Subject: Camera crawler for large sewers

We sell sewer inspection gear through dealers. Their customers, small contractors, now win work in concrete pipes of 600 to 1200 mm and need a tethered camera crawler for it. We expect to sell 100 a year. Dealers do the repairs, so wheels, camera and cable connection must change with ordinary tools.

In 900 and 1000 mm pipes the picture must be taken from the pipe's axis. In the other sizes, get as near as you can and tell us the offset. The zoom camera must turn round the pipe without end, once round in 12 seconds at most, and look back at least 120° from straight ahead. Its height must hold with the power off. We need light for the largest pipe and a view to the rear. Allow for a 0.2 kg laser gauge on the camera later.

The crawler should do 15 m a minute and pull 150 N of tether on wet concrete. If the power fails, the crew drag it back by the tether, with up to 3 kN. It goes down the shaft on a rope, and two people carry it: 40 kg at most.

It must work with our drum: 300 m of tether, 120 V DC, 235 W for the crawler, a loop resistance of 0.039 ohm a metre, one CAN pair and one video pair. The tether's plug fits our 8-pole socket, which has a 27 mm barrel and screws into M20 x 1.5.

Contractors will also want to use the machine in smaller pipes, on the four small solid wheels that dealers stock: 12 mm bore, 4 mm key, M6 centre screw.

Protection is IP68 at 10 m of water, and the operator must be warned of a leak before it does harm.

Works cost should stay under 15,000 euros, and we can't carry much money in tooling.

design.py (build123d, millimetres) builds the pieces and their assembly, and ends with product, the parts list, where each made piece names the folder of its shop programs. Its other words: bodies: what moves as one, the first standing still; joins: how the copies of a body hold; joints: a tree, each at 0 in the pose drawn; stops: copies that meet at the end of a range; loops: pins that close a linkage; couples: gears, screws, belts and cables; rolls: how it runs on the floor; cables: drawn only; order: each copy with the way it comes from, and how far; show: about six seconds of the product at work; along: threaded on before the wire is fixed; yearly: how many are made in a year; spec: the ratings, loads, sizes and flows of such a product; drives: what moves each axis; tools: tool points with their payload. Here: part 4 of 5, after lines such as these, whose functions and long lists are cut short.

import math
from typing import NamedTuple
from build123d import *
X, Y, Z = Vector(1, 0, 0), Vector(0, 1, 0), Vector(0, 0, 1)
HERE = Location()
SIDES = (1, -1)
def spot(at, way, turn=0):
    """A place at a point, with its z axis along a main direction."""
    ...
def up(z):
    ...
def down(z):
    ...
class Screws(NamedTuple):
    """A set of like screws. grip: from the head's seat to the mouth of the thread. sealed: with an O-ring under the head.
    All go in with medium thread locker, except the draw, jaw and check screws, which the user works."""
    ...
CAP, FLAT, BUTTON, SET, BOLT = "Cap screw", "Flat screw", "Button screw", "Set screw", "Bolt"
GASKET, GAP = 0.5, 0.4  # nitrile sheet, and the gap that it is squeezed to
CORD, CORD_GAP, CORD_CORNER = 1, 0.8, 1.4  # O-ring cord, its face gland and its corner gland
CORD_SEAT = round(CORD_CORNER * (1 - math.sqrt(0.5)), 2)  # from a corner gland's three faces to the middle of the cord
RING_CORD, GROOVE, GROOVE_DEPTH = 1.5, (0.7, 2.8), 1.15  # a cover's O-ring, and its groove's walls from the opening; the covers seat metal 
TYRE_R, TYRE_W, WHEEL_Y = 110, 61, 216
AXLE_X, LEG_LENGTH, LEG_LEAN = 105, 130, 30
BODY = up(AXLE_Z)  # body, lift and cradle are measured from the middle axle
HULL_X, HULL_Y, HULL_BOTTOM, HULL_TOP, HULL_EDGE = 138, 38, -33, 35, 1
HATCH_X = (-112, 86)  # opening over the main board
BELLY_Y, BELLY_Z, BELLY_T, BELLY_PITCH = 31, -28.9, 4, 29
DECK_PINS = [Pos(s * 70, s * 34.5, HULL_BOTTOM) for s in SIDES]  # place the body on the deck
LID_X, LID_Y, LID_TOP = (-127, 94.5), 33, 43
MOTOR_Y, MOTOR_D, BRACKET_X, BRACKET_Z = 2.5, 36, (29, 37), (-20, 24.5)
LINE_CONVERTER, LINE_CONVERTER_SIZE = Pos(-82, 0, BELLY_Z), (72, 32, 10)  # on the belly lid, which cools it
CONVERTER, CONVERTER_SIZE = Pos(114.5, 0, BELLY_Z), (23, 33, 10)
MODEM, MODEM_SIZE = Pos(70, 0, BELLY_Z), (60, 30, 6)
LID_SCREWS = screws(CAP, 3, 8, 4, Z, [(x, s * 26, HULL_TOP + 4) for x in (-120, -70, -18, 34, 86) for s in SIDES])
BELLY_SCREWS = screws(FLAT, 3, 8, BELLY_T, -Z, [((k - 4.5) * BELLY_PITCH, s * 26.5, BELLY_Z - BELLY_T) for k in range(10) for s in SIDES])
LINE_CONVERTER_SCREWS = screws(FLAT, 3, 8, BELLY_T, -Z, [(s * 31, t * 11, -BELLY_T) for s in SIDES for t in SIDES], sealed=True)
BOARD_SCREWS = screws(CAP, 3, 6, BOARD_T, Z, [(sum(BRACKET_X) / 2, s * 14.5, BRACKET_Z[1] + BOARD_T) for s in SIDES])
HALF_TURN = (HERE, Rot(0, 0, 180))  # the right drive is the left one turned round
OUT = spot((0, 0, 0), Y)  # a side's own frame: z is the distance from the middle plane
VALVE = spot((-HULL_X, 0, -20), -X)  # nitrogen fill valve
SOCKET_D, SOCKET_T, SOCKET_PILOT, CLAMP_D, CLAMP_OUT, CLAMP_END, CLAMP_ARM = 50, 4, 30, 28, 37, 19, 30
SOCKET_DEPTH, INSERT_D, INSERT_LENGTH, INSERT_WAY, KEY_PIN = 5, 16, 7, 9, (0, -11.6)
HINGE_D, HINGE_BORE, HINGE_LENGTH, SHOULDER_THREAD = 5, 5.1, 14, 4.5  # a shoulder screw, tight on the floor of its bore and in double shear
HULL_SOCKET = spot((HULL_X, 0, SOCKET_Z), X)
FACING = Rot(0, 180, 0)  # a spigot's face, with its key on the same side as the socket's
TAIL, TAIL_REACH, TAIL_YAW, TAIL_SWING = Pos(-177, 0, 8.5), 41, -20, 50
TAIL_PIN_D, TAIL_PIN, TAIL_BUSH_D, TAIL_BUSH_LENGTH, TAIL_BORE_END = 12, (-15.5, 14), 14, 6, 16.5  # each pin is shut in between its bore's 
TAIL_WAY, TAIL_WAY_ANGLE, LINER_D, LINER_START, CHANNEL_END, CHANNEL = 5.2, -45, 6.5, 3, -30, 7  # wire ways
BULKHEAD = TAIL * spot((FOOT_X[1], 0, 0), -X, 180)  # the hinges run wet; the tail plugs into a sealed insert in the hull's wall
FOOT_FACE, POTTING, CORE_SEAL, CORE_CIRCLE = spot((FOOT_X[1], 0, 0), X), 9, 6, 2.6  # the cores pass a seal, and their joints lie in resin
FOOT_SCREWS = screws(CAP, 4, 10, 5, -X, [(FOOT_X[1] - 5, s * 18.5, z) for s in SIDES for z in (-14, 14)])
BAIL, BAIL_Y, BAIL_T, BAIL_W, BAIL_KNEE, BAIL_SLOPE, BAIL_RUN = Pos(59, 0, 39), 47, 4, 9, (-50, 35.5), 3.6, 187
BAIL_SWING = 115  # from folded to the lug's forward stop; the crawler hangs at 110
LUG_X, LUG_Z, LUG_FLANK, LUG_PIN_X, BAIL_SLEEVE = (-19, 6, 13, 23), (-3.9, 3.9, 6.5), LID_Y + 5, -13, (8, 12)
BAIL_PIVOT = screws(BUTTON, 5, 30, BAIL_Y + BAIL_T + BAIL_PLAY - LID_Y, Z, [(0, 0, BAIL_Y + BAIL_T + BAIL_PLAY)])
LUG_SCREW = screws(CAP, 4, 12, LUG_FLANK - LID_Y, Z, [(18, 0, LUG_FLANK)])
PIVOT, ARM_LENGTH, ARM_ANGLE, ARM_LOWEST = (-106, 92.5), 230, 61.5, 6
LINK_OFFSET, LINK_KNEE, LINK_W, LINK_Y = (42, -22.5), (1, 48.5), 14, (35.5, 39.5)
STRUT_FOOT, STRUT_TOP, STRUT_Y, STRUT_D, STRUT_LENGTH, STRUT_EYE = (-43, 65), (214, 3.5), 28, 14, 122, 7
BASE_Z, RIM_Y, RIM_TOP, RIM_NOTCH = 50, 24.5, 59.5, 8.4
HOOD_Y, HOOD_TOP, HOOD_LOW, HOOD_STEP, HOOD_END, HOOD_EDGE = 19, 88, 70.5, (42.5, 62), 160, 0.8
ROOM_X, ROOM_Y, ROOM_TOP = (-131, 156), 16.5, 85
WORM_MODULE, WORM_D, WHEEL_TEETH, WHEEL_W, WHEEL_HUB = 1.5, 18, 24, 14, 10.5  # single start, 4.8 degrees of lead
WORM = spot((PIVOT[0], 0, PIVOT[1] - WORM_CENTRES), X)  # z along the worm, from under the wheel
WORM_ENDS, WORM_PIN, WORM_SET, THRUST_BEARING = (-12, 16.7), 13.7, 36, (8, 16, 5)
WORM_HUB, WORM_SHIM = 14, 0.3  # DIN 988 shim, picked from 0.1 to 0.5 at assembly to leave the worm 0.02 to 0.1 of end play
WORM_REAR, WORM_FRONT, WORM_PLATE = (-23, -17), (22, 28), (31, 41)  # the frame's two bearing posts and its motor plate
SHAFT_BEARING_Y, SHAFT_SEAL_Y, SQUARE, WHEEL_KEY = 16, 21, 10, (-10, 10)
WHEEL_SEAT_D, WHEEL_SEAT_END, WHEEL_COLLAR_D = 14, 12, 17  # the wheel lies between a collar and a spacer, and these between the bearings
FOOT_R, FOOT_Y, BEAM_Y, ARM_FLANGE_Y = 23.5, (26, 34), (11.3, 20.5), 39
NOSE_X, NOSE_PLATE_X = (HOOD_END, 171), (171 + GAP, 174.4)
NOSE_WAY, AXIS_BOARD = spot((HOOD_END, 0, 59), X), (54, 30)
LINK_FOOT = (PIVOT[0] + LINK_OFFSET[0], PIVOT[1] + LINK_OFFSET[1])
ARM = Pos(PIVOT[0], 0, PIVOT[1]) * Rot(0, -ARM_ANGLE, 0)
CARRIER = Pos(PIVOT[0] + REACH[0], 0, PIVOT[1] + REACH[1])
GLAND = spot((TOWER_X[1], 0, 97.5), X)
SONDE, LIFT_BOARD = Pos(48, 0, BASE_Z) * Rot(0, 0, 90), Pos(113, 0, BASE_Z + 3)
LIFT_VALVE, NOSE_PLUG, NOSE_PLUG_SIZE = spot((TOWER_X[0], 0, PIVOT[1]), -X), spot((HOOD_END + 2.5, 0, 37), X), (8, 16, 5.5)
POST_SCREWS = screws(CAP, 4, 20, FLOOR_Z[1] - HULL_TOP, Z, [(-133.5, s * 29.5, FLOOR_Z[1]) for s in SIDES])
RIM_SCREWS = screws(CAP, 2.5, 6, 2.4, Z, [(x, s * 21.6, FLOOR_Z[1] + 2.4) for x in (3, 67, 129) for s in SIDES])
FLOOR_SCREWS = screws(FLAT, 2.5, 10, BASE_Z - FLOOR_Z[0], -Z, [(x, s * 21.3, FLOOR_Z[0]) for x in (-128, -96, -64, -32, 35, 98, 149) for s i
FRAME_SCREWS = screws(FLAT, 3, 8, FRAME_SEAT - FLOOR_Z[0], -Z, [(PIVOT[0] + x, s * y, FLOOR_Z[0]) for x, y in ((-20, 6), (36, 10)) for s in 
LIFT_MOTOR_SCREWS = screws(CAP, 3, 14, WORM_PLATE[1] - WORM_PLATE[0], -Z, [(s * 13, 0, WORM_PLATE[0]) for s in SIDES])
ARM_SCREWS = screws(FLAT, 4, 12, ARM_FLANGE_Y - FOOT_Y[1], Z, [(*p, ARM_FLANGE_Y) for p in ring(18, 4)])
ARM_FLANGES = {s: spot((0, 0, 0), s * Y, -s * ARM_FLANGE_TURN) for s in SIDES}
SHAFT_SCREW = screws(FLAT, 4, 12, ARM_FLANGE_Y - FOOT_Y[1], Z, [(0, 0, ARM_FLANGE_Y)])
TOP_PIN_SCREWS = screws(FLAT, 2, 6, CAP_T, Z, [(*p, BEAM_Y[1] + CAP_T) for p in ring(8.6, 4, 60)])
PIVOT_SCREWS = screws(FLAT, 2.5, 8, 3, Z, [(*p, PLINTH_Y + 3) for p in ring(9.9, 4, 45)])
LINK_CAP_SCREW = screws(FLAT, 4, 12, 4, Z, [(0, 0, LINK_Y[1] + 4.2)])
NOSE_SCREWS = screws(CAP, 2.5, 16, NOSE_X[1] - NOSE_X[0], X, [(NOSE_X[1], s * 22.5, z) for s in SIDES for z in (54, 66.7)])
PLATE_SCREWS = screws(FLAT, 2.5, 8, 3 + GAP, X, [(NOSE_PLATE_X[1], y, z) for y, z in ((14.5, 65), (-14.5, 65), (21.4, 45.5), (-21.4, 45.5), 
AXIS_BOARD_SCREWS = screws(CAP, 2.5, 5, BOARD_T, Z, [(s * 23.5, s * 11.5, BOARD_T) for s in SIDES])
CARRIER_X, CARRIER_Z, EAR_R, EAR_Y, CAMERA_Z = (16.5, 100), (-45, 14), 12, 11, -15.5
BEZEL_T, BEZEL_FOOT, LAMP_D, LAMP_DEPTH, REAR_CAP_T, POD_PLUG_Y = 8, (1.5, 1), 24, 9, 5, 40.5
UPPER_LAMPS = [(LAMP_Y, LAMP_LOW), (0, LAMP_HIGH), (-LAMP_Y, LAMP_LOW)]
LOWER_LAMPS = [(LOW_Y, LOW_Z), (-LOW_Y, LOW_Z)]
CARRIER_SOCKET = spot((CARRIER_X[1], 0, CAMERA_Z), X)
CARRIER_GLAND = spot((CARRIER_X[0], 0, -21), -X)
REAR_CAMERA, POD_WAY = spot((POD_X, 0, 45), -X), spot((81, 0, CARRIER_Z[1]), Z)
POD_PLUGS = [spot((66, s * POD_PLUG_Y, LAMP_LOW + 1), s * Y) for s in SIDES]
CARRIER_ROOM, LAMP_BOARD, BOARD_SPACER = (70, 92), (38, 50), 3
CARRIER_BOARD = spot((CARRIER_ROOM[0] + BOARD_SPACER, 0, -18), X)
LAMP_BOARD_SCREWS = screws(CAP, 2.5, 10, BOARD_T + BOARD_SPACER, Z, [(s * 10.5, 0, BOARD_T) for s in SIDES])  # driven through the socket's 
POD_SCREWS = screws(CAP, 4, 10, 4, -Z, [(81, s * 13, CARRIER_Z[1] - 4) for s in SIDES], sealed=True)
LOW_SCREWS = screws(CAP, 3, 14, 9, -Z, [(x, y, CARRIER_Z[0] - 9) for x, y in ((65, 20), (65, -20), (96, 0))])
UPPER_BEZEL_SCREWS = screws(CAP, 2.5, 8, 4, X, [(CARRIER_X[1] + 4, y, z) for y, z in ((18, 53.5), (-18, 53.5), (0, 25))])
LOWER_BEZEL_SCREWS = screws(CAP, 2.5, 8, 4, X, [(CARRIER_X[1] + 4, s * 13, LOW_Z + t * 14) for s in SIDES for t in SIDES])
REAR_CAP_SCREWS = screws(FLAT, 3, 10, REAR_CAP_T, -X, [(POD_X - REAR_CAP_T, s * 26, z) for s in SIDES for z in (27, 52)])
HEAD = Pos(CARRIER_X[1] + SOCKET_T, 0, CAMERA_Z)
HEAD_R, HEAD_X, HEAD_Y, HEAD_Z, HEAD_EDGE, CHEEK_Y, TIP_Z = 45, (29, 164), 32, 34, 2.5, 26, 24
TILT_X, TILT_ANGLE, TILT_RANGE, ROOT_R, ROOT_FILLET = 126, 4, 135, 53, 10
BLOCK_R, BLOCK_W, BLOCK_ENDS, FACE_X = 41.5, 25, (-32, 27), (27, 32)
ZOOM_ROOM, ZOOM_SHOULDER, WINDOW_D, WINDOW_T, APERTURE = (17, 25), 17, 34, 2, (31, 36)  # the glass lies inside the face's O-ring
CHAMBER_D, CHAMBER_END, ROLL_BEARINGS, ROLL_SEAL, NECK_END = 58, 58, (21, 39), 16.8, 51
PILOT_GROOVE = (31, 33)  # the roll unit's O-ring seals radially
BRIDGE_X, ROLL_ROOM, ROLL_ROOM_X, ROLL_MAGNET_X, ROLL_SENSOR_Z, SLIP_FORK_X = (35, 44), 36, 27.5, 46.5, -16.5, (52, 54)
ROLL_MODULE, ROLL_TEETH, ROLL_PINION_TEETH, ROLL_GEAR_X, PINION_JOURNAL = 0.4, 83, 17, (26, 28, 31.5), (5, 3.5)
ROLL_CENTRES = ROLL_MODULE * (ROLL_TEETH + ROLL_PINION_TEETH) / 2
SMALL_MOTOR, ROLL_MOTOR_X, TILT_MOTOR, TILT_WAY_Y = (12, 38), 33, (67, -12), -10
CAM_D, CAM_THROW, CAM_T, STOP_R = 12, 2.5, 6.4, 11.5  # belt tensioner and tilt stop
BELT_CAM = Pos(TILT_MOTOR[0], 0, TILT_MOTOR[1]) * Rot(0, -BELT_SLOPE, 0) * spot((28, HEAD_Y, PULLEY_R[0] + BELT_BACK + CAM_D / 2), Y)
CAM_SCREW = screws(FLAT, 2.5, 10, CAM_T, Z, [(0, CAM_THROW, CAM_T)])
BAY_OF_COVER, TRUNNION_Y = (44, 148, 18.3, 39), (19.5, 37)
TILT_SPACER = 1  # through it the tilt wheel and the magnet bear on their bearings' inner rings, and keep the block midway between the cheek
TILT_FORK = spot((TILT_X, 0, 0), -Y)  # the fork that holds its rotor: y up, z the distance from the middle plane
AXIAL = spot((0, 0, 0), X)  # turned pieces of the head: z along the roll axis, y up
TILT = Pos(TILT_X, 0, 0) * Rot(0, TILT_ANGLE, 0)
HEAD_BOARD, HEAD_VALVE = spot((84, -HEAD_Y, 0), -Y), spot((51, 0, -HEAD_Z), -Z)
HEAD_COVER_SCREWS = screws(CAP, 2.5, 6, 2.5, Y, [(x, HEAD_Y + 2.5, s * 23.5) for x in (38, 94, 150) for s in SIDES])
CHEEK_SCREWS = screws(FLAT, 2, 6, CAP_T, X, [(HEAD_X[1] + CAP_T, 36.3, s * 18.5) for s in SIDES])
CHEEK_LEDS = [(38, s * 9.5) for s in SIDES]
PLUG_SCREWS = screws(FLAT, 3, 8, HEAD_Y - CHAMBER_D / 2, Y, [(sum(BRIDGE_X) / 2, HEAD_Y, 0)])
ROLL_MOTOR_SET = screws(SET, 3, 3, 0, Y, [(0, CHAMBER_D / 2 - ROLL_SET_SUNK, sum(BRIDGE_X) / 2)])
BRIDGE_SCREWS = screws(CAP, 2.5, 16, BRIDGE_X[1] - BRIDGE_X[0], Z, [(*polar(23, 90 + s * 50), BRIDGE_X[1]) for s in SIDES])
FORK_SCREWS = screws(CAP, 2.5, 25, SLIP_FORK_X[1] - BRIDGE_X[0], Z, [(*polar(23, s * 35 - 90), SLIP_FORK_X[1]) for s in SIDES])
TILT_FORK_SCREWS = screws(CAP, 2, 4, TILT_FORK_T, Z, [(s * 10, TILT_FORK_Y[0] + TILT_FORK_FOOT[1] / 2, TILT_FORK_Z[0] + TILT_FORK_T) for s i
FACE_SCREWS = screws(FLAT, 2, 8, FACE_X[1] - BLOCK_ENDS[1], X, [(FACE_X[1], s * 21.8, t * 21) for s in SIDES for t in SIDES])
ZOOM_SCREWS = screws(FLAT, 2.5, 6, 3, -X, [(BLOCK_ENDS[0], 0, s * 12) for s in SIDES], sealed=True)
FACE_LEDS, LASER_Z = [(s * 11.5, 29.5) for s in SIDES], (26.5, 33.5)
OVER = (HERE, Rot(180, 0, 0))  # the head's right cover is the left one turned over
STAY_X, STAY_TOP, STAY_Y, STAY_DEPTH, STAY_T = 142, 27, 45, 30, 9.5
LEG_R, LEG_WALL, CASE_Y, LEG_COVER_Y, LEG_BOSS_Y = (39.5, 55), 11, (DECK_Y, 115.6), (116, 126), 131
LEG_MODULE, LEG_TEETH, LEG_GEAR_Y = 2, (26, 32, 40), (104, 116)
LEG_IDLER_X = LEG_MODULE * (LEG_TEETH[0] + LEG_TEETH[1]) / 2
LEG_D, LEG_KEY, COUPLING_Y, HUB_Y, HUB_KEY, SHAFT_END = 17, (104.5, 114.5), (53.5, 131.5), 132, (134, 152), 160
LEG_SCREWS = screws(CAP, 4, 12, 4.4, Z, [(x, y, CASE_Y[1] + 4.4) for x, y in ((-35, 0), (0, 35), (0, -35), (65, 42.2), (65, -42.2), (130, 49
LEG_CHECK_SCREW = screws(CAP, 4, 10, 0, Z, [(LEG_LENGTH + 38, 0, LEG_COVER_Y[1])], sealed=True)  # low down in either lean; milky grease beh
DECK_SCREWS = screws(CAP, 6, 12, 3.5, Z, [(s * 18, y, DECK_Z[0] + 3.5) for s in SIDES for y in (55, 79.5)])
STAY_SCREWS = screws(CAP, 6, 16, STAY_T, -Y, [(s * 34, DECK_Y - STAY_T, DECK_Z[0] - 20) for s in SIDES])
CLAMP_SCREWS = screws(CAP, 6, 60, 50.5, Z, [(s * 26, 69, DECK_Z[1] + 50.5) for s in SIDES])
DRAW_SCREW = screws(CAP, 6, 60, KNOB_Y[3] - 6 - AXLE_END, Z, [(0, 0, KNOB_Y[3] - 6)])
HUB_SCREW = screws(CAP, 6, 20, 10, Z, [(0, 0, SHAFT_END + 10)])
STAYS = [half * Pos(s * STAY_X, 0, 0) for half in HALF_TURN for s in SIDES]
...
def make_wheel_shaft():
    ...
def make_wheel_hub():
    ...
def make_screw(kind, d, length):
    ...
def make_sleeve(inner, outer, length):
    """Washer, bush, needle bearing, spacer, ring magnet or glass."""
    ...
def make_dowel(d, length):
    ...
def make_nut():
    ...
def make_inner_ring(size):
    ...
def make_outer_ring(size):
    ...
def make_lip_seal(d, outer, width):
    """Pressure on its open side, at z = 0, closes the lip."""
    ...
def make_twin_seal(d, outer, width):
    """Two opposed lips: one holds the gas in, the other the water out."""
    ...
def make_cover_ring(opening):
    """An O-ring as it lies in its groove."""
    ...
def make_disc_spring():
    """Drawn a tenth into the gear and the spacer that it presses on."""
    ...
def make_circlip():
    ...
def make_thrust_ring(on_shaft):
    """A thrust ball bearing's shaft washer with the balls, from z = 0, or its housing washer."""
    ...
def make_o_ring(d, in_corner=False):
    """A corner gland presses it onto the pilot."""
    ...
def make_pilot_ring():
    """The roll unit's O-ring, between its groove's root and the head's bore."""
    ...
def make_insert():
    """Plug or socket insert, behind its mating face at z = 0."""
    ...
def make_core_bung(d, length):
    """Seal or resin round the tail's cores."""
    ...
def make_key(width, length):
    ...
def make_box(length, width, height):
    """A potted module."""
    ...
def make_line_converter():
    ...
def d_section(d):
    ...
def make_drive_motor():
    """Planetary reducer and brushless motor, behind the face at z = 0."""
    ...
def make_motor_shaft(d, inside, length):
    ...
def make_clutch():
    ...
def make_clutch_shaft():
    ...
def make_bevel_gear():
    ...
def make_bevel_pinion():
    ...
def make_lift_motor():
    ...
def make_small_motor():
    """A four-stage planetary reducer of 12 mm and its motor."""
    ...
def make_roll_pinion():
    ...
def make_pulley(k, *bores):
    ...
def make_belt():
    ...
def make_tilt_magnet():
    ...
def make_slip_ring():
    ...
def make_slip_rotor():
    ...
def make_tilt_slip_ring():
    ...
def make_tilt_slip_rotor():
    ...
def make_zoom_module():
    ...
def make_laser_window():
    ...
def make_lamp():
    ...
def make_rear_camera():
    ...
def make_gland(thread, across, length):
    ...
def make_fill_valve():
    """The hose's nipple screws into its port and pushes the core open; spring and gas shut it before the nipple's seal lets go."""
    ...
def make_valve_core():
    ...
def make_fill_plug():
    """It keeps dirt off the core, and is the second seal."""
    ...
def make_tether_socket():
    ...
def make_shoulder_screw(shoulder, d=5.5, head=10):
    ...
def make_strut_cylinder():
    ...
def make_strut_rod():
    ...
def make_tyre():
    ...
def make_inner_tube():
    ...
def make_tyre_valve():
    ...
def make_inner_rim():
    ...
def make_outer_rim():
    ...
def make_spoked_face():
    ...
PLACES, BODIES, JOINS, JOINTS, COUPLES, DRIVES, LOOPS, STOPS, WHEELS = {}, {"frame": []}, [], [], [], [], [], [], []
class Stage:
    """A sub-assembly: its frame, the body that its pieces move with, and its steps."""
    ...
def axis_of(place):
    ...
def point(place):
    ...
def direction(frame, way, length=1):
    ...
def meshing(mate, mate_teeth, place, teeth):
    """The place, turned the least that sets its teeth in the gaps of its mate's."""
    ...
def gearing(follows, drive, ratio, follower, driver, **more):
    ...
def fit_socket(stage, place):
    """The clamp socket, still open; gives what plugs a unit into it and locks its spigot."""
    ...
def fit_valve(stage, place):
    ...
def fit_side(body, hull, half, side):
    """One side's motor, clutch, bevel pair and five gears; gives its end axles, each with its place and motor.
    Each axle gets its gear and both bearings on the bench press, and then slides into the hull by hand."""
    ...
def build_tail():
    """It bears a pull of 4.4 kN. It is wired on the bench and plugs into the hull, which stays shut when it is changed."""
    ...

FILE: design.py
def build_lift_floor():
    floor = Stage("lift floor", BODY)
    plate = floor.fit("Lift floor")
    drive = Stage("worm drive", BODY * WORM)
    frame = drive.fit("Worm frame")
    drive.fit("Bush 8x10x6", up(WORM_REAR[0]), -Z, press=frame)
    drive.fit("Bush 8x10x6", up(WORM_FRONT[0] + 0.05), press=frame)
    worm = drive.fit("Worm", way=Y, body="worm")
    for place in (down(WORM_ENDS[0]), up(WORM_ENDS[1] + WORM_SHIM)):
        drive.unit("Thrust bearing housing washer", "Thrust bearing shaft washer", place, "worm", Y)
    drive.fit("Worm shim", up(WORM_ENDS[1]), Y, "worm")
    drive.fit("Worm shaft", body="worm", travel=70)
    drive.fit("Dowel 3x14", spot((0, -7, WORM_PIN), Y), body="worm", press=worm)
    motor = drive.unit("Lift motor", "Lift motor shaft", down(WORM_PLATE[1]), "worm", Z, turn=180)
    drive.screw(LIFT_MOTOR_SCREWS, sideways=X)
    drive.screw(Screws(SET, 4, 4, 0, [spot((0, 6.5, WORM_SET), Y)]), "worm", travel=12)
    drive.hinge("worm", "frame", HERE)
    floor.mount(drive, Z)
    floor.screw(FRAME_SCREWS)
    floor.fit("Sonde", SONDE, glue=plate)
    floor.fit("Axis board", LIFT_BOARD)
    floor.screw(AXIS_BOARD_SCREWS.at(LIFT_BOARD))
    # 1.7 N m at 22 rpm into the 24:1 worm; the board's current limit sets the peak. The worm locks itself, which is listed as a brake
    DRIVES.append({"joint": "lift", "by": motor, "rated": 16, "peak": 24, "speed": 5.5, "brake": True})
    return floor, worm


def fit_lamps(stage, pod, lamps, bezel_name, set_):
    for place in lamp_places(lamps):
        names = [stage.copy("Lamp", place), stage.copy("Lamp glass", place * up(BEZEL_T - 4.5))]
        stage.step(names, X)
        JOINS.append([names[0], pod, "glue"])  # bedded in heat-conducting adhesive
        stage.fit("O-ring 24x1", place * up(-CORD_SEAT), travel=10)
    stage.fit(bezel_name, way=X)
    stage.screw(set_)


def fit_pivots(stage, x, z):
    places = {s: spot((x, 0, z), s * Y) for s in SIDES}
    for place in places.values():
        stage.fit("Link pivot", place, travel=10)
        stage.screw(PIVOT_SCREWS.at(place))
    return places


def build_carrier():
    stage = Stage("carrier", BODY * CARRIER, "carrier")
    carrier = stage.fit("Carrier")
    for s in SIDES:
        stage.fit("Bush 8x10x10", spot((0, s, 0), s * Y), press=carrier)
    pod = Stage("upper pod", stage.frame, "carrier")
    fit_lamps(pod, pod.fit("Upper pod"), UPPER_LAMPS, "Upper bezel", UPPER_BEZEL_SCREWS)
    pod.fit("O-ring 44x1", REAR_CAMERA * up(-CORD_GAP / 2), travel=10)
    rear = Stage("rear camera", stage.frame, "carrier")
    cap = rear.fit("Rear cap")
    rear.fit("Rear camera", REAR_CAMERA, X, glue=cap)
    pod.mount(rear, -X)
    pod.screw(REAR_CAP_SCREWS)
    for plug in POD_PLUGS:
        fit_valve(pod, plug)
    stage.fit("O-ring 12x1", POD_WAY * up(-CORD_GAP / 2), travel=10)
    stage.mount(pod, Z)
    stage.screw(POD_SCREWS)
    stage.fit("Gland M10", CARRIER_GLAND, travel=10)
    fit_pivots(stage, *LINK_OFFSET)
    return stage


def close_carrier(stage):
    """Once the arm cable is in. The lower pod goes on last, since the plugs are reached from below."""
    for seat in LAMP_BOARD_SCREWS.at(CARRIER_BOARD).seats:
        stage.fit("Spacer 2.7x5x3", seat * up(-LAMP_BOARD_SCREWS.grip))
    stage.fit("Lamp board", CARRIER_BOARD, -Z, travel=60)
    stage.screw(LAMP_BOARD_SCREWS.at(CARRIER_BOARD), travel=40)
    plug_in = fit_socket(stage, CARRIER_SOCKET)
    stage.fit("Pod gasket", up(CARRIER_Z[0] - (GAP + GASKET) / 2), -Z, travel=10)
    low = Stage("lower pod", stage.frame, "carrier")
    fit_lamps(low, low.fit("Lower pod"), LOWER_LAMPS, "Lower bezel", LOWER_BEZEL_SCREWS)
    stage.mount(low, -Z)
    stage.screw(LOW_SCREWS, travel=45, sideways=Y)
    return plug_in


def fit_strut(lift, s, side):
    """The pair gives 7 to 9 N m, and leaves the worm about 4 N m at most."""
    foot, top = Vector(STRUT_FOOT[0], s * STRUT_Y, STRUT_FOOT[1]), (ARM * Pos(STRUT_TOP[0], s * STRUT_Y, STRUT_TOP[1])).position
    along, name = (top - foot).normalized(), f"{side} strut"
    seats = spot((foot.X, s * RIM_Y, foot.Z), s * Y), spot((top.X, s * BEAM_Y[1], top.Z), s * Y)
    lift.fit("Strut spacer", seats[1], body="arm", travel=10)
    parts = [lift.copy("Strut cylinder", Location(Plane(top, x_dir=along.cross(Y), z_dir=-along)), name), lift.copy("Strut rod", Location(Plane(foot, x_dir=Y.cross(along), z_dir=along)), name + " rod")]
    lift.step(parts, s * Y)
    lift.fit("Shoulder screw 7", seats[0], travel=15)
    lift.fit("Shoulder screw 11", seats[1], body="arm", travel=20)
    lift.hinge(name, "arm", Pos(top), Y, range=[-1, 6])
    JOINTS.append({"name": name + " rod", "type": "slide", "on": name, "moves": name + " rod", "at": point(BODY * Pos(top - along * STRUT_LENGTH)), "axis": direction(BODY, along), "range": [0, 62]})
    LOOPS.append({"between": [name + " rod", "frame"], "at": point(BODY * Pos(foot)), "axis": [0, 1, 0]})


def build_lift():
    lift = Stage("lift", BODY)
    housing = lift.fit("Lift housing")
    lift.fit("Angle sensor", spot((PIVOT[0] + 14, 14, PIVOT[1]), -Y, 90), -Z, travel=60, glue=housing)
    hub = ARM * ARM_FLANGES[-1]
    group = Stage("worm wheel", BODY * hub, "arm")
    wheel = group.fit("Worm wheel")
    group.fit("Ring magnet", down(-WHEEL_W / 2), glue=wheel)
    lift.mount(group, -Z, 70)
    lift.fit("Arm", ARM, axis_of(ARM * Rot(0, 90, 0)), "arm", 70)
    group = Stage("lift shaft", BODY * hub, "arm")
    shaft = group.fit("Lift shaft")
    group.key(5, WHEEL_KEY, WHEEL_SEAT_D, HERE, shaft)
    lift.mount(group, -Y, 80)
    lift.fit("Wheel spacer", ARM * ARM_FLANGES[1], body="arm")
    for s in SIDES:
        place = ARM * ARM_FLANGES[s]
        JOINS.append([lift.bearing("6801", place * up(SHAFT_BEARING_Y), housing, "arm"), shaft, "press"])
        lift.fit("Lip seal 12x21x4", place * up(SHAFT_SEAL_Y), press=housing)
        lift.fit("Arm flange", place, body="arm", travel=15)
        lift.screw(ARM_SCREWS.at(place), "arm")
        lift.screw(SHAFT_SCREW.at(place), "arm")
    lift.fit("Gland M12", GLAND, travel=10)
    fit_valve(lift, LIFT_VALVE)
    lift.fit("Lift O-ring", up(BASE_Z + GROOVE_DEPTH / 2), -Z)
    floor, worm = build_lift_floor()
    lift.mount(floor, -Z)  # its leads are plugged in first, and the nose lead is passed out through the front wall
    lift.screw(FLOOR_SCREWS)
    lift.screw(RIM_SCREWS, travel=45)
    lift.fit("O-ring 13x1", NOSE_WAY * up(CORD_GAP / 2), travel=10)
    nose = lift.fit("Nose", way=X)
    lift.fit("Nose liner", HULL_SOCKET * up(SOCKET_T + INSERT_LENGTH + 0.5), -X, travel=25, glue=nose)
    lift.fit("Wall liner", NOSE_WAY * up(ROOM_X[1] - HOOD_END), travel=20, glue=nose)
    lift.fit("Plug insert", HULL_SOCKET * up(SOCKET_T) * FACING, travel=12, glue=nose)
    lift.screw(NOSE_SCREWS)
    lift.fit("Nose plug", NOSE_PLUG, travel=15, glue=nose)
    lift.fit("Nose gasket", Pos(NOSE_X[1] + (GAP - GASKET) / 2, 0, 0), X, travel=10)
    lift.fit("Nose plate", way=X, travel=10)
    lift.screw(PLATE_SCREWS)
    feet = fit_pivots(lift, *LINK_FOOT)
    carrier = build_carrier()
    lift.mount(carrier, X)
    top = ARM * spot((ARM_LENGTH, 0, 0), -Y)
    lift.fit("Top pin", top, body="arm", travel=45)
    lift.screw(TOP_PIN_SCREWS.at(top), "arm")
    plug_in = close_carrier(carrier)
    lift.hinge("lift", "frame", ARM, -Y, moves="arm", range=[ARM_LOWEST - ARM_ANGLE, 0])
    lift.hinge("carrier", "arm", CARRIER, Y, range=[ARM_LOWEST - ARM_ANGLE, 0])
    gearing("worm", "lift", -WHEEL_TEETH, worm, wheel)
    for s, side in zip(SIDES, ("left", "right")):
        fit_strut(lift, s, side)
        name, upper = f"{side} link", CARRIER * spot((LINK_OFFSET[0], 0, LINK_OFFSET[1]), s * Y)
        link = lift.fit("Link", spot((LINK_FOOT[0], s * sum(LINK_Y) / 2 + (LINK_Y[1] - LINK_Y[0]) / 2, LINK_FOOT[1]), -Y), s * Y, name, 15)
        for place, body in ((feet[s], "frame"), (upper, "carrier")):
            lift.fit("Bush 7x9x4", place * up(LINK_Y[0]), body=name, travel=10, press=link)
            lift.fit("Link cap", place, body=body, travel=10)
            lift.screw(LINK_CAP_SCREW.at(place), body)
        lift.hinge(name, "frame", feet[s] * up(sum(LINK_Y) / 2), -Y, range=[ARM_LOWEST - ARM_ANGLE, 0])
        LOOPS.append({"between": [name, "carrier"], "at": point(BODY * upper * up(sum(LINK_Y) / 2)), "axis": [0, 1, 0]})
    return lift, nose, plug_in


def build_roll_unit(frame):
    unit = Stage("roll unit", frame * AXIAL, "head")
    housing, offset = unit.fit("Roll housing"), Pos(0, ROLL_CENTRES)
    unit.fit("Bush 5x7x3", offset * up(ROLL_ROOM_X - 3), press=housing)
    rings = [unit.bearing("6802", up(ROLL_BEARINGS[0]), housing, "carrier", -Z)]
    unit.fit("Lip seal 18x24x4", up(ROLL_SEAL), -Z, press=housing)
    neck = unit.fit("Neck", way=-Z, body="carrier", travel=60)
    place = meshing(HERE, ROLL_TEETH, offset * up(ROLL_GEAR_X[1]), ROLL_PINION_TEETH)
    pinion = unit.fit("Roll pinion", place, body="roll pinion")
    gear = unit.fit("Roll gear", body="carrier")
    unit.fit("Disc spring", up(ROLL_GEAR_X[2]), body="carrier")
    unit.fit("Roll spacer", body="carrier")
    bridge = unit.fit("Roll bridge")
    unit.screw(BRIDGE_SCREWS)
    rings.append(unit.bearing("6802", up(ROLL_BEARINGS[1]), bridge, "carrier"))
    JOINS.extend([inner, neck, "press"] for inner in rings)
    unit.fit("Circlip", up(BRIDGE_X[1]), body="carrier", snap=neck)
    unit.fit("Roll magnet", up(ROLL_MAGNET_X), body="carrier", glue=neck)
    unit.fit("Angle sensor", Pos(0, ROLL_SENSOR_Z, BRIDGE_X[1]), glue=bridge)
    motor = unit.unit("Small motor", "Small motor shaft", offset * up(ROLL_MOTOR_X) * Rot(0, 180, 0), "roll pinion", Z, turn=-place.orientation.Z)
    JOINS.append([pinion, motor[1], "press"])  # tight on the flatted shaft, drawn at size
    unit.screw(ROLL_MOTOR_SET)
    slip = [unit.copy("Slip ring", up(NECK_END), "carrier"), unit.copy("Slip ring rotor", up(NECK_END))]
    unit.step(slip, Z)
    JOINS.append([slip[0], neck, "glue"])
    unit.fit("Plug insert", FACING, body="carrier", glue=neck)
    for seat in FORK_SCREWS.seats:
        unit.fit("Spacer 2.7x5x8", seat * up(BRIDGE_X[1] - SLIP_FORK_X[1]))
    unit.fit("Slip ring fork")
    unit.screw(FORK_SCREWS)
    unit.fit("O-ring 55x1.5", up(sum(PILOT_GROOVE) / 2), travel=50)
    unit.hinge("camera roll", "carrier", up(ROLL_BEARINGS[0]), moves="head")  # endless, through the slip ring
    unit.hinge("roll pinion", "head", place)
    gearing("roll pinion", "camera roll", ROLL_TEETH / ROLL_PINION_TEETH, pinion, gear)
    DRIVES.append({"joint": "camera roll", "by": motor, "rated": 0.9, "peak": 1.3, "speed": 40})  # 0.2 N m (0.3 peak) at 33 rpm, 83:17
    return unit, neck


def build_tilt_block(frame):
    stage = Stage("tilt block", frame * TILT, "tilt block")
    block = stage.fit("Tilt block")
    stage.fit("Zoom module", way=X, travel=70)
    stage.screw(ZOOM_SCREWS)
    return stage, block


def close_tilt_block(stage):
    """Once the slip ring's leads are fed through the right trunnion and up the groove, and plugged in beside the lens."""
    stage.fit("Face O-ring", spot((BLOCK_ENDS[1] - GROOVE_DEPTH / 2, 0, 0), X), travel=10)
    face = Stage("face plate", stage.frame, stage.body)
    plate = face.fit("Face plate")
    face.fit("Window", spot((FACE_X[0], 0, 0), X), -X, glue=plate)
    face.fit("Laser window", way=-X, glue=plate)
    for p in FACE_LEDS:
        face.fit("Face LED", spot((FACE_X[0], *p), X), -X, glue=plate)
    stage.mount(face, X, 15)
    stage.screw(FACE_SCREWS)


def build_head():
    head = Stage("head", BODY * CARRIER * HEAD, "head")
    housing = head.fit("Head housing")
    small, large = spot((TILT_MOTOR[0], 0, TILT_MOTOR[1]), Y), TILT * OUT
    motor = head.unit("Small motor", "Small motor shaft", small * up(HEAD_Y) * Rot(0, 0, 90), "tilt pulley", turn=-90)
    head.screw(Screws(SET, 3, 4, 0, [spot((CHAMBER_END, 16, TILT_MOTOR[1]), -X)]))
    unit, neck = build_roll_unit(head.frame)
    head.mount(unit, -X)
    fit_valve(head, HEAD_VALVE)
    tilt, block = build_tilt_block(head.frame)
    head.mount(tilt, X, 90)
    trunnions = []
    for over in OVER:
        head.screw(PLUG_SCREWS.at(over))
        place = TILT * over * OUT
        trunnions.append(head.fit("Trunnion", place, body="tilt block", press=block))
        head.fit("O-ring 10x1", place * up(HEAD_Y - 4.6), travel=20)
        JOINS.append([head.bearing("6700", place * up(HEAD_Y - 4), housing, "tilt block", travel=20), trunnions[-1], "press"])
        head.fit("Tilt spacer", place * up(HEAD_Y), body="tilt block", travel=15)
    capsule = TILT_FORK * up(TRUNNION_Y[1])
    slip = [head.copy("Tilt slip ring", capsule, "tilt block"), head.copy("Tilt slip ring rotor", capsule)]
    head.step(slip, -Y, 20)
    JOINS.append([slip[0], trunnions[1], "glue"])  # epoxy, against the seat's floor
    close_tilt_block(tilt)
    wheel = head.fit("Tilt wheel", large, body="tilt block", travel=15, glue=trunnions[0])  # the flat drives it; retaining compound takes up the play
    pulley = head.fit("Tilt pulley", small, body="tilt pulley", travel=15, press=motor[1])  # tight on the flatted shaft, drawn at size
    belt = head.fit("Tilt belt", way=Y, travel=15)
    head.fit("Dowel 3x8", large * Pos(STOP_R, 0, HEAD_Y - 2), body="tilt block", travel=15, press=wheel)
    head.fit("Belt cam", BELT_CAM, travel=15)
    head.screw(CAM_SCREW.at(BELT_CAM))
    head.fit("Tilt magnet", TILT * OVER[1] * OUT, body="tilt block", travel=15, glue=trunnions[1])
    head.fit("Tilt slip ring fork", TILT_FORK, travel=15)  # centred on the rotor's flats before its screws are tightened
    head.screw(TILT_FORK_SCREWS.at(TILT_FORK))
    head.fit("Angle sensor", spot((TILT_X + 12.5, -HEAD_Y, 0), -Y, 90), travel=15, glue=housing)
    head.fit("Axis board", HEAD_BOARD, travel=15)
    head.screw(AXIS_BOARD_SCREWS.at(HEAD_BOARD))
    for over in OVER:
        group = Stage("head cover", head.frame * over, "head")
        cover = group.fit("Head cover")
        for p in CHEEK_LEDS:
            group.fit("Cheek LED", spot((HEAD_X[1] - 8, *p), X), travel=15, glue=cover)
        group.fit("Cheek plate", way=X, travel=10)
        group.screw(CHEEK_SCREWS)
        group.fit("Head O-ring", OUT * up(HEAD_Y + GROOVE_DEPTH / 2), -Y, travel=10)
        head.mount(group, axis_of(over * OUT), 20)
        head.screw(HEAD_COVER_SCREWS.at(over))
    head.hinge("camera tilt", "head", TILT, Y, moves="tilt block", range=[-TILT_RANGE - TILT_ANGLE, TILT_RANGE - TILT_ANGLE])
    head.hinge("tilt pulley", "head", small * up(HEAD_Y))
    COUPLES.append({"follows": "tilt pulley", "drive": "camera tilt", "between": [pulley, wheel], "belt": belt})
    DRIVES.append({"joint": "camera tilt", "by": motor, "rated": 0.5, "peak": 0.6, "speed": 30})  # 0.2 N m, 3:1; a hand that forces the block makes the belt jump
    return head, neck


def fit_bail(body):
    lugs = []
    for s, name in zip(SIDES, ("Bail lug", "Right bail lug")):
        group = Stage("bail lug", BODY * BAIL)
        lugs.append(group.fit(name))
        group.fit("Dowel 4x16", spot((LUG_PIN_X, s * (LID_Y + 8), 0), -s * Y), press=lugs[-1])
        body.mount(group, s * Y, 20)
        body.screw(LUG_SCREW.at(BAIL * spot((0, 0, 0), s * Y)))
    bail = body.copy("Bail", BAIL * Rot(0, BAIL_SLOPE, 0) * Pos(-bail_pivot().X, 0, -bail_pivot().Y), "bail")
    body.steps.append({"put": [bail], "path": [[0, 0, 25], [-330, 0, 0]]})
    for s, lug in zip(SIDES, lugs):
        pivot = BAIL_PIVOT.at(BAIL * spot((0, 0, 0), s * Y))
        body.fit("Bail sleeve", pivot.seats[0] * up(-BAIL_SLEEVE[1]), travel=15, press=lug)
        body.screw(pivot)
    body.hinge("bail", "frame", BAIL, Y, range=[0, BAIL_SWING], after={"lift": ARM_LOWEST - ARM_ANGLE})
    STOPS.extend({"joint": "bail", "at": end, "between": [bail, lugs[0]]} for end in (0, BAIL_SWING))


def build_body():
    body = Stage("body", BODY)
    hull = body.fit("Hull")
    axles = [fit_side(body, hull, half, side) for half, side in zip(HALF_TURN, ("left", "right"))]
    body.fit("Main board", up(BRACKET_Z[1]))
    body.screw(BOARD_SCREWS.at(*HALF_TURN))
    body.fit("Socket insert", BULKHEAD, travel=12, glue=hull)
    body.fit("Dowel 3x8", BULKHEAD * Pos(*KEY_PIN, -5), travel=12, press=hull)
    plug_into_hull = fit_socket(body, HULL_SOCKET)
    belly = Stage("belly lid", BODY)  # the lids go on when every lead is plugged in
    lid = belly.fit("Belly lid")
    belly.fit("Line converter", LINE_CONVERTER)
    belly.screw(LINE_CONVERTER_SCREWS.at(LINE_CONVERTER))
    belly.fit("Converter", CONVERTER, glue=lid)
    belly.fit("Video modem", MODEM, glue=lid)
    belly.fit("Belly O-ring", up(BELLY_Z - GROOVE_DEPTH / 2))
    body.mount(belly, -Z)
    body.screw(BELLY_SCREWS)
    body.fit("Top O-ring", up(HULL_TOP - GROOVE_DEPTH / 2))
    body.fit("Top lid")
    body.screw(LID_SCREWS)
    fit_valve(body, VALVE)
    body.mount(build_tail(), -X)
    body.screw(FOOT_SCREWS.at(TAIL), travel=14.5, sideways=Y)
    lift, nose, plug_into_carrier = build_lift()
    plug_into_hull(body, lift, nose, 330)
    for seat in POST_SCREWS.seats:
        body.fit("Lift post", Pos(seat.position.X, seat.position.Y, HULL_TOP), Y * math.copysign(1, seat.position.Y), travel=20)
    body.screw(POST_SCREWS)
    fit_bail(body)
    plug_into_carrier(body, *build_head(), 60)
    return body, axles


def build_wheel(frame, name):
    wheel = Stage("wheel", frame, name)
    wheel.fit("Inner rim", down(0) * Rot(0, 0, -130))
    tyre = [wheel.copy("Tyre"), wheel.copy("Inner tube"), wheel.copy("Tyre valve", Rot(0, 0, VALVE_ANGLE))]
    wheel.step(tyre, Z, 70)
    JOINS.append([tyre[2], tyre[1], "glue"])  # vulcanised in by the tube's maker
    wheel.step([wheel.copy("Outer rim"), wheel.copy("Spoked face")], Z, 70)
    for seat in RIM_BOLTS.seats:
        wheel.fit("Washer M6", seat * up(-WASHER_T))
    wheel.screw(RIM_BOLTS)
    for piece, z in (("Washer M6", 0), ("Lock nut M6", WASHER_T)):
        wheel.step([wheel.copy(piece, seat * down(-RIM_BOLTS.grip - z)) for seat in RIM_BOLTS.seats], -Z)
    WHEELS.append([name, tyre[0]])
    return wheel

def fit_leg(robot, half, side, s, end, axle_place, motor):
    """One gear leg with its knob and wheel. The wheel shaft gets both bearings on the bench press, and the cover slides over its two by hand."""
    axle_name, idler_name, name = (f"{side} {end} {part}" for part in ("axle", "leg idler", "wheel"))
    frame, way = half * LEGS[s], axis_of(half * OUT)
    top = frame.inverse() * axle_place
    middle = meshing(top, LEG_TEETH[0], Pos(LEG_IDLER_X, 0), LEG_TEETH[1])
    wanted = frame.inverse() * spot((frame * Pos(LEG_LENGTH, 0)).position, way, WHEEL_TURN[f"{side} {end}"])
    foot = meshing(middle, LEG_TEETH[1], wanted, LEG_TEETH[2])
    leg = Stage("leg", BODY * frame)
    case = leg.fit("Leg case")
    leg.fit("Lip seal 17x23x4", up(CASE_Y[0]), -Z, press=case)  # the legs are packed with grease, and their seals face the water
    inner = leg.bearing("6803", up(LEG_GEAR_Y[0] - 5), case, axle_name)
    leg.fit("Dowel 10x24", middle * up(LEG_GEAR_Y[0] - 7), press=case)
    coupling = leg.fit("Coupling", top, -Z, axle_name, 50, press=inner)
    leg.key(5, LEG_KEY, LEG_D, top, coupling, axle_name, lift_out=40)
    pinion = leg.fit("Leg pinion", top, body=axle_name)
    leg.bearing_on("6803", up(LEG_COVER_Y[0]), coupling, axle_name)
    idler = leg.fit("Leg idler", middle, body=idler_name)
    leg.fit("Needle bearing HK1010", middle * up(LEG_GEAR_Y[0] + 1), body=idler_name, press=idler)
    group = Stage("wheel shaft", leg.frame * foot)
    shaft = group.fit("Wheel shaft", body=name)
    group.key(5, LEG_KEY, LEG_D, HERE, shaft, name)
    gear = group.fit("Leg gear", way=-Z, body=name)
    group.bearing_on("6903", up(LEG_GEAR_Y[0] - 7), shaft, name, -Z)
    group.bearing_on("6003", up(LEG_COVER_Y[0]), shaft, name, travel=50)
    leg.mount(group, Z)
    leg.fit("Leg gasket", up(CASE_Y[1] + (GAP - GASKET) / 2), travel=60)
    group = Stage("leg cover", leg.frame)
    cover = group.fit("Leg cover")
    group.fit("Lip seal 17x23x4", down(LEG_BOSS_Y), Z, press=cover)
    group.fit("Lip seal 17x30x4", foot * down(LEG_BOSS_Y), Z, press=cover)
    leg.mount(group, Z)
    leg.screw(LEG_SCREWS)
    leg.screw(LEG_CHECK_SCREW)
    leg.key(5, HUB_KEY, LEG_D, foot, shaft, name)
    leg.fit("Wheel hub", foot, body=name)
    leg.screw(HUB_SCREW.at(foot), name)
    robot.mount(leg, way)
    robot.screw(STAY_SCREWS.at(half * Pos(s * STAY_X, 0, 0)))
    group = Stage("knob", leg.frame * top, axle_name)
    knob = group.fit("Knob")
    JOINS.append([knob, group.screw(DRAW_SCREW)[0], "press"])
    robot.mount(group, way, 70)
    robot.mount(build_wheel(leg.frame * foot * up(WHEEL_Y), name), way)
    robot.screw(WHEEL_SCREWS.at(frame * foot * up(WHEEL_Y)), name)
    robot.hinge(idler_name, "frame", frame * middle * up(LEG_GEAR_Y[0]), Y)
    robot.hinge(name, "frame", frame * foot * up(LEG_COVER_Y[0]), Y)
    if end == "front":
        gearing(idler_name, name, -LEG_TEETH[2] / LEG_TEETH[1], idler, gear)
        gearing(axle_name, idler_name, -LEG_TEETH[1] / LEG_TEETH[0], pinion, idler)
        # 0.143 N m at 4000 rpm; 51:1, 2:1 and 40:26. Both wheels of a side share this torque; it is listed on the front one
        DRIVES.append({"joint": name, "by": motor, "rated": 14, "peak": 17, "speed": 153})
    else:
        gearing(idler_name, axle_name, -LEG_TEETH[0] / LEG_TEETH[1], idler, pinion)
        gearing(name, idler_name, -LEG_TEETH[1] / LEG_TEETH[2], gear, idler)


def build_robot():
    robot = Stage("robot", BODY)
    deck = robot.fit("Deck")
    for pin in DECK_PINS:
        robot.fit("Dowel 4x10", pin * up(-6), press=deck)
    for place in STAYS:
        robot.fit("Leg bracket", place, -Z)
        robot.screw(DECK_SCREWS.at(place))
    body, axles = build_body()
    robot.mount(body, Z, 100)
    for half, side, ends in zip(HALF_TURN, ("left", "right"), axles):
        robot.fit("Side block", half, axis_of(half * OUT), travel=60)
        robot.screw(CLAMP_SCREWS.at(half))
        for s in SIDES:
            fit_leg(robot, half, side, s, *ends[s])
    return robot


ORDER = build_robot().steps


def copies(piece, shape):
    return [place * shape for place in PLACES[piece]]


if __name__ == "__main__":
    assembly = Compound(children=[
        *copies("Deck", make_deck()),  # Deck
        *copies("Leg bracket", make_leg_bracket()),  # Leg bracket
        *copies("Hull", make_hull()),  # Hull
        *copies("Motor bracket", make_motor_bracket()),  # Motor bracket
        *copies("Bearing carrier", make_bearing_carrier()),  # Bearing carrier
        *copies("Middle axle", make_middle_axle()),  # Middle axle
        *copies("Axle gear", make_axle_gear()),  # Axle gear
        *copies("Idler gear", make_idler_gear()),  # Idler gear
        *copies("End axle", make_end_axle()),  # End axle
        *copies("Side cover", make_side_cover()),  # Side cover
        *copies("Axle flange", make_axle_flange()),  # Axle flange
        *copies("Main board", make_main_board()),  # Main board
        *copies("Belly lid", make_belly_lid()),  # Belly lid
        *copies("Top lid", make_top_lid()),  # Top lid
        *copies("Tail foot", make_tail_foot()),  # Tail foot
        *copies("Tail knuckle", make_tail_knuckle()),  # Tail knuckle
        *copies("Tail pin", make_tail_pin()),  # Tail pin
        *copies("Tail housing", make_tail_housing()),  # Tail housing
        *copies("Tail top cap", make_tail_top_cap()),  # Tail top cap
        *copies("Tail side cap", make_tail_side_cap()),  # Tail side cap
        *copies("Socket", make_socket()),  # Socket
        *copies("Socket jaw", make_socket_jaw()),  # Socket jaw
        *copies("Lift housing", make_lift_housing()),  # Lift housing
        *copies("Arm", make_arm()),  # Arm
        *copies("Lift shaft", make_lift_shaft()),  # Lift shaft
        *copies("Wheel spacer", make_wheel_spacer()),  # Wheel spacer
        *copies("Arm flange", make_arm_flange()),  # Arm flange
        *copies("Lift floor", make_lift_floor()),  # Lift floor
        *copies("Worm frame", make_worm_frame()),  # Worm frame
        *copies("Worm", make_worm()),  # Worm
        *copies("Worm shaft", make_worm_shaft()),  # Worm shaft
        *copies("Axis board", make_axis_board()),  # Axis board
        *copies("Nose", make_nose()),  # Nose
        *copies("Nose gasket", make_nose_gasket()),  # Nose gasket
        *copies("Nose plate", make_nose_plate()),  # Nose plate
        *copies("Link pivot", make_link_pivot()),  # Link pivot
        *copies("Carrier", make_carrier()),  # Carrier
        *copies("Upper pod", make_upper_pod()),  # Upper pod
        *copies("Upper bezel", make_upper_bezel()),  # Upper bezel
        *copies("Rear cap", make_rear_cap()),  # Rear cap
        *copies("Lamp board", make_lamp_board()),  # Lamp board
        *copies("Pod gasket", make_pod_gasket()),  # Pod gasket
        *copies("Lower pod", make_lower_pod()),  # Lower pod
        *copies("Lower bezel", make_lower_bezel()),  # Lower bezel
        *copies("Top pin", make_top_pin()),  # Top pin
        *copies("Link", make_link()),  # Link
        *copies("Link cap", make_link_cap()),  # Link cap
        *copies("Lift post", make_lift_post()),  # Lift post
        *copies("Bail", make_bail()),  # Bail
        *copies("Bail lug", make_bail_lug()),  # Bail lug
        *copies("Right bail lug", make_right_bail_lug()),  # Right bail lug
        *copies("Head housing", make_head_housing()),  # Head housing
        *copies("Roll housing", make_roll_housing()),  # Roll housing
        *copies("Neck", make_neck()),  # Neck
        *copies("Roll gear", make_roll_gear()),  # Roll gear
        *copies("Roll spacer", make_roll_spacer()),  # Roll spacer
        *copies("Roll bridge", make_roll_bridge()),  # Roll bridge
        *copies("Slip ring fork", make_slip_ring_fork()),  # Slip ring fork
        *copies("Tilt block", make_tilt_block()),  # Tilt block
        *copies("Face plate", make_face_plate()),  # Face plate
        *copies("Trunnion", make_trunnion()),  # Trunnion
        *copies("Tilt slip ring fork", make_tilt_slip_ring_fork()),  # Tilt slip ring fork
        *copies("Belt cam", make_belt_cam()),  # Belt cam
        *copies("Head cover", make_head_cover()),  # Head cover
        *copies("Cheek plate", make_cheek_plate()),  # Cheek plate
        *copies("Side block", make_side_block()),  # Side block
        *copies("Leg case", make_leg_case()),  # Leg case
        *copies("Coupling", make_coupling()),  # Coupling
        *copies("Leg pinion", make_leg_pinion()),  # Leg pinion
        *copies("Leg idler", make_leg_idler()),  # Leg idler
        *copies("Wheel shaft", make_wheel_shaft()),  # Wheel shaft
        *copies("Leg gear", make_leg_gear()),  # Leg gear
        *copies("Leg gasket", make_leg_gasket()),  # Leg gasket
        *copies("Leg cover", make_leg_cover()),  # Leg cover
        *copies("Wheel hub", make_wheel_hub()),  # Wheel hub
        *copies("Knob", make_knob()),  # Knob
        *copies("Clutch", make_clutch()),  # Clutch
        *copies("Clutch shaft", make_clutch_shaft()),  # Clutch shaft
        *copies("Drive motor", make_drive_motor()),  # Drive motor
        *copies("Drive motor shaft", make_motor_shaft(8, 11.9, 9)),  # Drive motor shaft
        *copies("Bevel pinion", make_bevel_pinion()),  # Bevel pinion
        *copies("Bevel gear", make_bevel_gear()),  # Bevel gear
        *copies("Video modem", make_box(*MODEM_SIZE)),  # Video modem
        *copies("Line converter", make_line_converter()),  # Line converter
        *copies("Fill valve", make_fill_valve()),  # Fill valve
        *copies("Valve core", make_valve_core()),  # Valve core
        *copies("Fill plug", make_fill_plug()),  # Fill plug
        *copies("Pin liner", make_sleeve(5.5, LINER_D - 0.1, TAIL_PIN[1] - LINER_START)),  # Pin liner
        *copies("Window liner", make_sleeve(4.2, TAIL_WAY - 0.1, 6)),  # Window liner
        *copies("Tether socket", make_tether_socket()),  # Tether socket
        *copies("Core seal", make_core_bung(INSERT_WAY + 1, CORE_SEAL)),  # Core seal
        *copies("Potting", make_core_bung(INSERT_WAY - 0.04, POTTING)),  # Potting
        *copies("Socket insert", make_insert()),  # Socket insert
        *copies("Hinge screw", make_shoulder_screw(HINGE_LENGTH, HINGE_D, 8)),  # Hinge screw
        *copies("Angle sensor", make_box(8, 6, 3)),  # Angle sensor
        *copies("Ring magnet", make_sleeve(22.05, 28, 2)),  # Ring magnet
        *copies("Worm wheel", make_worm_wheel()),  # Worm wheel
        *copies("Thrust bearing housing washer", make_thrust_ring(on_shaft=False)),  # Thrust bearing housing washer
        *copies("Thrust bearing shaft washer", make_thrust_ring(on_shaft=True)),  # Thrust bearing shaft washer
        *copies("Worm shim", make_sleeve(THRUST_BEARING[0] + 0.1, WORM_HUB, WORM_SHIM)),  # Worm shim
        *copies("Lift motor", make_lift_motor()),  # Lift motor
        *copies("Lift motor shaft", make_motor_shaft(6, 9.9, 10)),  # Lift motor shaft
        *copies("Converter", make_box(*CONVERTER_SIZE)),  # Converter
        *copies("Sonde", make_box(20, 14, 14)),  # Sonde
        *copies("Nose liner", make_sleeve(7.6, INSERT_WAY - 0.1, 13)),  # Nose liner
        *copies("Wall liner", make_sleeve(8.6, 9.9, 6.5)),  # Wall liner
        *copies("Plug insert", make_insert()),  # Plug insert
        *copies("Nose plug", make_box(*NOSE_PLUG_SIZE)),  # Nose plug
        *copies("Lamp", make_lamp()),  # Lamp
        *copies("Lamp glass", make_sleeve(0, LAMP_D, 2)),  # Lamp glass
        *copies("Rear camera", make_rear_camera()),  # Rear camera
        *copies("Strut spacer", make_sleeve(5.6, 9, 3.9)),  # Strut spacer
        *copies("Strut cylinder", make_strut_cylinder()),  # Strut cylinder
        *copies("Strut rod", make_strut_rod()),  # Strut rod
        *copies("Bail sleeve", make_sleeve(5.2, BAIL_SLEEVE[0] + 0.02, BAIL_SLEEVE[1])),  # Bail sleeve
        *copies("Small motor", make_small_motor()),  # Small motor
        *copies("Small motor shaft", make_motor_shaft(3, 5.9, 5)),  # Small motor shaft
        *copies("Slip ring", make_slip_ring()),  # Slip ring
        *copies("Slip ring rotor", make_slip_rotor()),  # Slip ring rotor
        *copies("Tilt slip ring", make_tilt_slip_ring()),  # Tilt slip ring
        *copies("Tilt slip ring rotor", make_tilt_slip_rotor()),  # Tilt slip ring rotor
        *copies("Roll pinion", make_roll_pinion()),  # Roll pinion
        *copies("Disc spring", make_disc_spring()),  # Disc spring
        *copies("Circlip", make_circlip()),  # Circlip
        *copies("Roll magnet", make_sleeve(15.05, 24, 2)),  # Roll magnet
        *copies("Zoom module", make_zoom_module()),  # Zoom module
        *copies("Window", make_sleeve(0, WINDOW_D - 0.1, WINDOW_T)),  # Window
        *copies("Laser window", make_laser_window()),  # Laser window
        *copies("Face LED", make_sleeve(0, 8, 3.5)),  # Face LED
        *copies("Tilt spacer", make_sleeve(10.1, 12, TILT_SPACER)),  # Tilt spacer
        *copies("Tilt wheel", make_pulley(1, disc(10.05) & rect(-6, 4.33, -6, 6), disc(2.98, STOP_R))),  # Tilt wheel
        *copies("Tilt pulley", make_pulley(0, d_section(3))),  # Tilt pulley
        *copies("Tilt belt", make_belt()),  # Tilt belt
        *copies("Tilt magnet", make_tilt_magnet()),  # Tilt magnet
        *copies("Cheek LED", make_sleeve(0, 5.1, 8)),  # Cheek LED
        *copies("Inner rim", make_inner_rim()),  # Inner rim
        *copies("Tyre", make_tyre()),  # Tyre
        *copies("Inner tube", make_inner_tube()),  # Inner tube
        *copies("Tyre valve", make_tyre_valve()),  # Tyre valve
        *copies("Outer rim", make_outer_rim()),  # Outer rim
        *copies("Spoked face", make_spoked_face()),  # Spoked face
        *copies("Side O-ring", make_cover_ring(side_opening())),  # Side O-ring
        *copies("Belly O-ring", make_cover_ring(bay_opening())),  # Belly O-ring
        *copies("Top O-ring", make_cover_ring(bay_opening(*HATCH_X))),  # Top O-ring
        *copies("Lift O-ring", make_cover_ring(room_outline())),  # Lift O-ring
        *copies("Head O-ring", make_cover_ring(cover_opening())),  # Head O-ring
        *copies("Face O-ring", make_cover_ring(face_opening())),  # Face O-ring
        *copies("Bearing 6001 inner ring", make_inner_ring("6001")),  # Bearing 6001 inner ring
        *copies("Bearing 6001 outer ring", make_outer_ring("6001")),  # Bearing 6001 outer ring
        *copies("Bearing 6003 inner ring", make_inner_ring("6003")),  # Bearing 6003 inner ring
        *copies("Bearing 6003 outer ring", make_outer_ring("6003")),  # Bearing 6003 outer ring
        *copies("Bearing 6700 inner ring", make_inner_ring("6700")),  # Bearing 6700 inner ring
        *copies("Bearing 6700 outer ring", make_outer_ring("6700")),  # Bearing 6700 outer ring
        *copies("Bearing 6801 inner ring", make_inner_ring("6801")),  # Bearing 6801 inner ring
        *copies("Bearing 6801 outer ring", make_outer_ring("6801")),  # Bearing 6801 outer ring
        *copies("Bearing 6802 inner ring", make_inner_ring("6802")),  # Bearing 6802 inner ring
        *copies("Bearing 6802 outer ring", make_outer_ring("6802")),  # Bearing 6802 outer ring
        *copies("Bearing 6803 inner ring", make_inner_ring("6803")),  # Bearing 6803 inner ring
        *copies("Bearing 6803 outer ring", make_outer_ring("6803")),  # Bearing 6803 outer ring
        *copies("Bearing 688 inner ring", make_inner_ring("688")),  # Bearing 688 inner ring
        *copies("Bearing 688 outer ring", make_outer_ring("688")),  # Bearing 688 outer ring
        *copies("Bearing 6901 inner ring", make_inner_ring("6901")),  # Bearing 6901 inner ring
        *copies("Bearing 6901 outer ring", make_outer_ring("6901")),  # Bearing 6901 outer ring
        *copies("Bearing 6903 inner ring", make_inner_ring("6903")),  # Bearing 6903 inner ring
        *copies("Bearing 6903 outer ring", make_outer_ring("6903")),  # Bearing 6903 outer ring
        *copies("Bearing 696 inner ring", make_inner_ring("696")),  # Bearing 696 inner ring
        *copies("Bearing 696 outer ring", make_outer_ring("696")),  # Bearing 696 outer ring
        *copies("Bolt M6x20", make_screw(BOLT, 6, 20)),  # Bolt M6x20
        *copies("Bush 12x14x6", make_sleeve(12.04, TAIL_BUSH_D, TAIL_BUSH_LENGTH)),  # Bush 12x14x6
        *copies("Bush 5x7x3", make_sleeve(5.03, 7, 3)),  # Bush 5x7x3
        *copies("Bush 7x9x4", make_sleeve(7.02, 9, 4)),  # Bush 7x9x4
        *copies("Bush 8x10x10", make_sleeve(8.04, 10, 10)),  # Bush 8x10x10
        *copies("Bush 8x10x6", make_sleeve(8.02, 10, 6)),  # Bush 8x10x6
        *copies("Button screw M5x30", make_screw(BUTTON, 5, 30)),  # Button screw M5x30
        *copies("Cap screw M2x4", make_screw(CAP, 2, 4)),  # Cap screw M2x4
        *copies("Cap screw M2.5x10", make_screw(CAP, 2.5, 10)),  # Cap screw M2.5x10
        *copies("Cap screw M2.5x16", make_screw(CAP, 2.5, 16)),  # Cap screw M2.5x16
        *copies("Cap screw M2.5x25", make_screw(CAP, 2.5, 25)),  # Cap screw M2.5x25
        *copies("Cap screw M2.5x5", make_screw(CAP, 2.5, 5)),  # Cap screw M2.5x5
        *copies("Cap screw M2.5x6", make_screw(CAP, 2.5, 6)),  # Cap screw M2.5x6
        *copies("Cap screw M2.5x8", make_screw(CAP, 2.5, 8)),  # Cap screw M2.5x8
        *copies("Cap screw M3x14", make_screw(CAP, 3, 14)),  # Cap screw M3x14
        *copies("Cap screw M3x25", make_screw(CAP, 3, 25)),  # Cap screw M3x25
        *copies("Cap screw M3x6", make_screw(CAP, 3, 6)),  # Cap screw M3x6
        *copies("Cap screw M3x8", make_screw(CAP, 3, 8)),  # Cap screw M3x8
        *copies("Cap screw M4x10", make_screw(CAP, 4, 10)),  # Cap screw M4x10
        *copies("Cap screw M4x12", make_screw(CAP, 4, 12)),  # Cap screw M4x12
        *copies("Cap screw M4x20", make_screw(CAP, 4, 20)),  # Cap screw M4x20
        *copies("Cap screw M5x16", make_screw(CAP, 5, 16)),  # Cap screw M5x16
        *copies("Cap screw M5x20", make_screw(CAP, 5, 20)),  # Cap screw M5x20
        *copies("Cap screw M6x12", make_screw(CAP, 6, 12)),  # Cap screw M6x12
        *copies("Cap screw M6x16", make_screw(CAP, 6, 16)),  # Cap screw M6x16
        *copies("Cap screw M6x20", make_screw(CAP, 6, 20)),  # Cap screw M6x20
        *copies("Cap screw M6x60", make_screw(CAP, 6, 60)),  # Cap screw M6x60
        *copies("Dowel 10x24", make_dowel(10, 24)),  # Dowel 10x24
        *copies("Dowel 3x14", make_dowel(3, 14)),  # Dowel 3x14
        *copies("Dowel 3x8", make_dowel(3, 8)),  # Dowel 3x8
        *copies("Dowel 4x10", make_dowel(4, 10)),  # Dowel 4x10
        *copies("Dowel 4x16", make_dowel(4, 16)),  # Dowel 4x16
        *copies("Dowel 8x20", make_dowel(8, 20)),  # Dowel 8x20
        *copies("Flat screw M2.5x10", make_screw(FLAT, 2.5, 10)),  # Flat screw M2.5x10
        *copies("Flat screw M2.5x8", make_screw(FLAT, 2.5, 8)),  # Flat screw M2.5x8
        *copies("Flat screw M2x6", make_screw(FLAT, 2, 6)),  # Flat screw M2x6
        *copies("Flat screw M2x8", make_screw(FLAT, 2, 8)),  # Flat screw M2x8
        *copies("Flat screw M3x10", make_screw(FLAT, 3, 10)),  # Flat screw M3x10
        *copies("Flat screw M3x8", make_screw(FLAT, 3, 8)),  # Flat screw M3x8
        *copies("Flat screw M4x12", make_screw(FLAT, 4, 12)),  # Flat screw M4x12
        *copies("Gland M10", make_gland(10, 12, 12)),  # Gland M10
        *copies("Gland M12", make_gland(12, 15, 20)),  # Gland M12
        *copies("Key 4x10", make_key(4, 10)),  # Key 4x10
        *copies("Key 4x16", make_key(4, 16)),  # Key 4x16
        *copies("Key 5x10", make_key(5, 10)),  # Key 5x10
        *copies("Key 5x18", make_key(5, 18)),  # Key 5x18
        *copies("Key 5x20", make_key(5, 20)),  # Key 5x20
        *copies("Lip seal 12x21x4", make_twin_seal(12, 21, 4)),  # Lip seal 12x21x4
        *copies("Lip seal 12x22x5", make_twin_seal(12, 22, 5)),  # Lip seal 12x22x5
        *copies("Lip seal 17x23x4", make_lip_seal(17, 23, 4)),  # Lip seal 17x23x4
        *copies("Lip seal 17x30x4", make_lip_seal(17, 30, 4)),  # Lip seal 17x30x4
        *copies("Lip seal 18x24x4", make_twin_seal(18, 24, 4)),  # Lip seal 18x24x4
        *copies("Lock nut M6", make_nut()),  # Lock nut M6
        *copies("Needle bearing HK0808", make_sleeve(8.04, 12.03, 8)),  # Needle bearing HK0808
        *copies("Needle bearing HK1010", make_sleeve(10.04, 14.03, 10)),  # Needle bearing HK1010
        *copies("O-ring 10x1", make_o_ring(10)),  # O-ring 10x1
        *copies("O-ring 12x1", make_o_ring(12)),  # O-ring 12x1
        *copies("O-ring 13x1", make_o_ring(13)),  # O-ring 13x1
        *copies("O-ring 16x1", make_o_ring(16)),  # O-ring 16x1
        *copies("O-ring 24x1", make_o_ring(24, in_corner=True)),  # O-ring 24x1
        *copies("O-ring 28x1", make_o_ring(28, in_corner=True)),  # O-ring 28x1
        *copies("O-ring 30x1", make_o_ring(30, in_corner=True)),  # O-ring 30x1
        *copies("O-ring 44x1", make_o_ring(44)),  # O-ring 44x1
        *copies("O-ring 55x1.5", make_pilot_ring()),  # O-ring 55x1.5
        *copies("Sealed cap screw M4x10", make_screw(CAP, 4, 10)),  # Sealed cap screw M4x10
        *copies("Sealed flat screw M2.5x6", make_screw(FLAT, 2.5, 6)),  # Sealed flat screw M2.5x6
        *copies("Sealed flat screw M3x8", make_screw(FLAT, 3, 8)),  # Sealed flat screw M3x8
        *copies("Set screw M3x3", make_screw(SET, 3, 3)),  # Set screw M3x3
        *copies("Set screw M3x4", make_screw(SET, 3, 4)),  # Set screw M3x4
        *copies("Set screw M4x4", make_screw(SET, 4, 4)),  # Set screw M4x4
        *copies("Shoulder screw 11", make_shoulder_screw(11.2)),  # Shoulder screw 11
        *copies("Shoulder screw 7", make_shoulder_screw(7.2)),  # Shoulder screw 7
        *copies("Spacer 2.7x5x3", make_sleeve(2.7, 5, BOARD_SPACER)),  # Spacer 2.7x5x3
        *copies("Spacer 2.7x5x8", make_sleeve(2.7, 5, SLIP_FORK_X[0] - BRIDGE_X[1])),  # Spacer 2.7x5x8
        *copies("Washer M6", make_sleeve(6.4, 12, WASHER_T)),  # Washer M6
    ])

BLACK, CLEAR = ("aluminium 6061-T6", "#26272a anodised"), ("aluminium 6061-T6", "aluminium")
STAINLESS, TURNED = ("stainless steel 304", "stainless steel"), ("stainless steel 303", "stainless steel")
SPRING = ("stainless spring steel 301", "stainless steel")  # the bail's bow bears 255 MPa when the crawler hangs on it
HARDENED, WORM_STEEL = ("case-hardening steel 16MnCr5", "steel"), ("alloy steel 42CrMo4", "steel")
BRASS, NITRILE, LAMINATE = ("brass C360", "brass"), ("rubber NBR", "black rubber"), ("FR4", "green plastic")
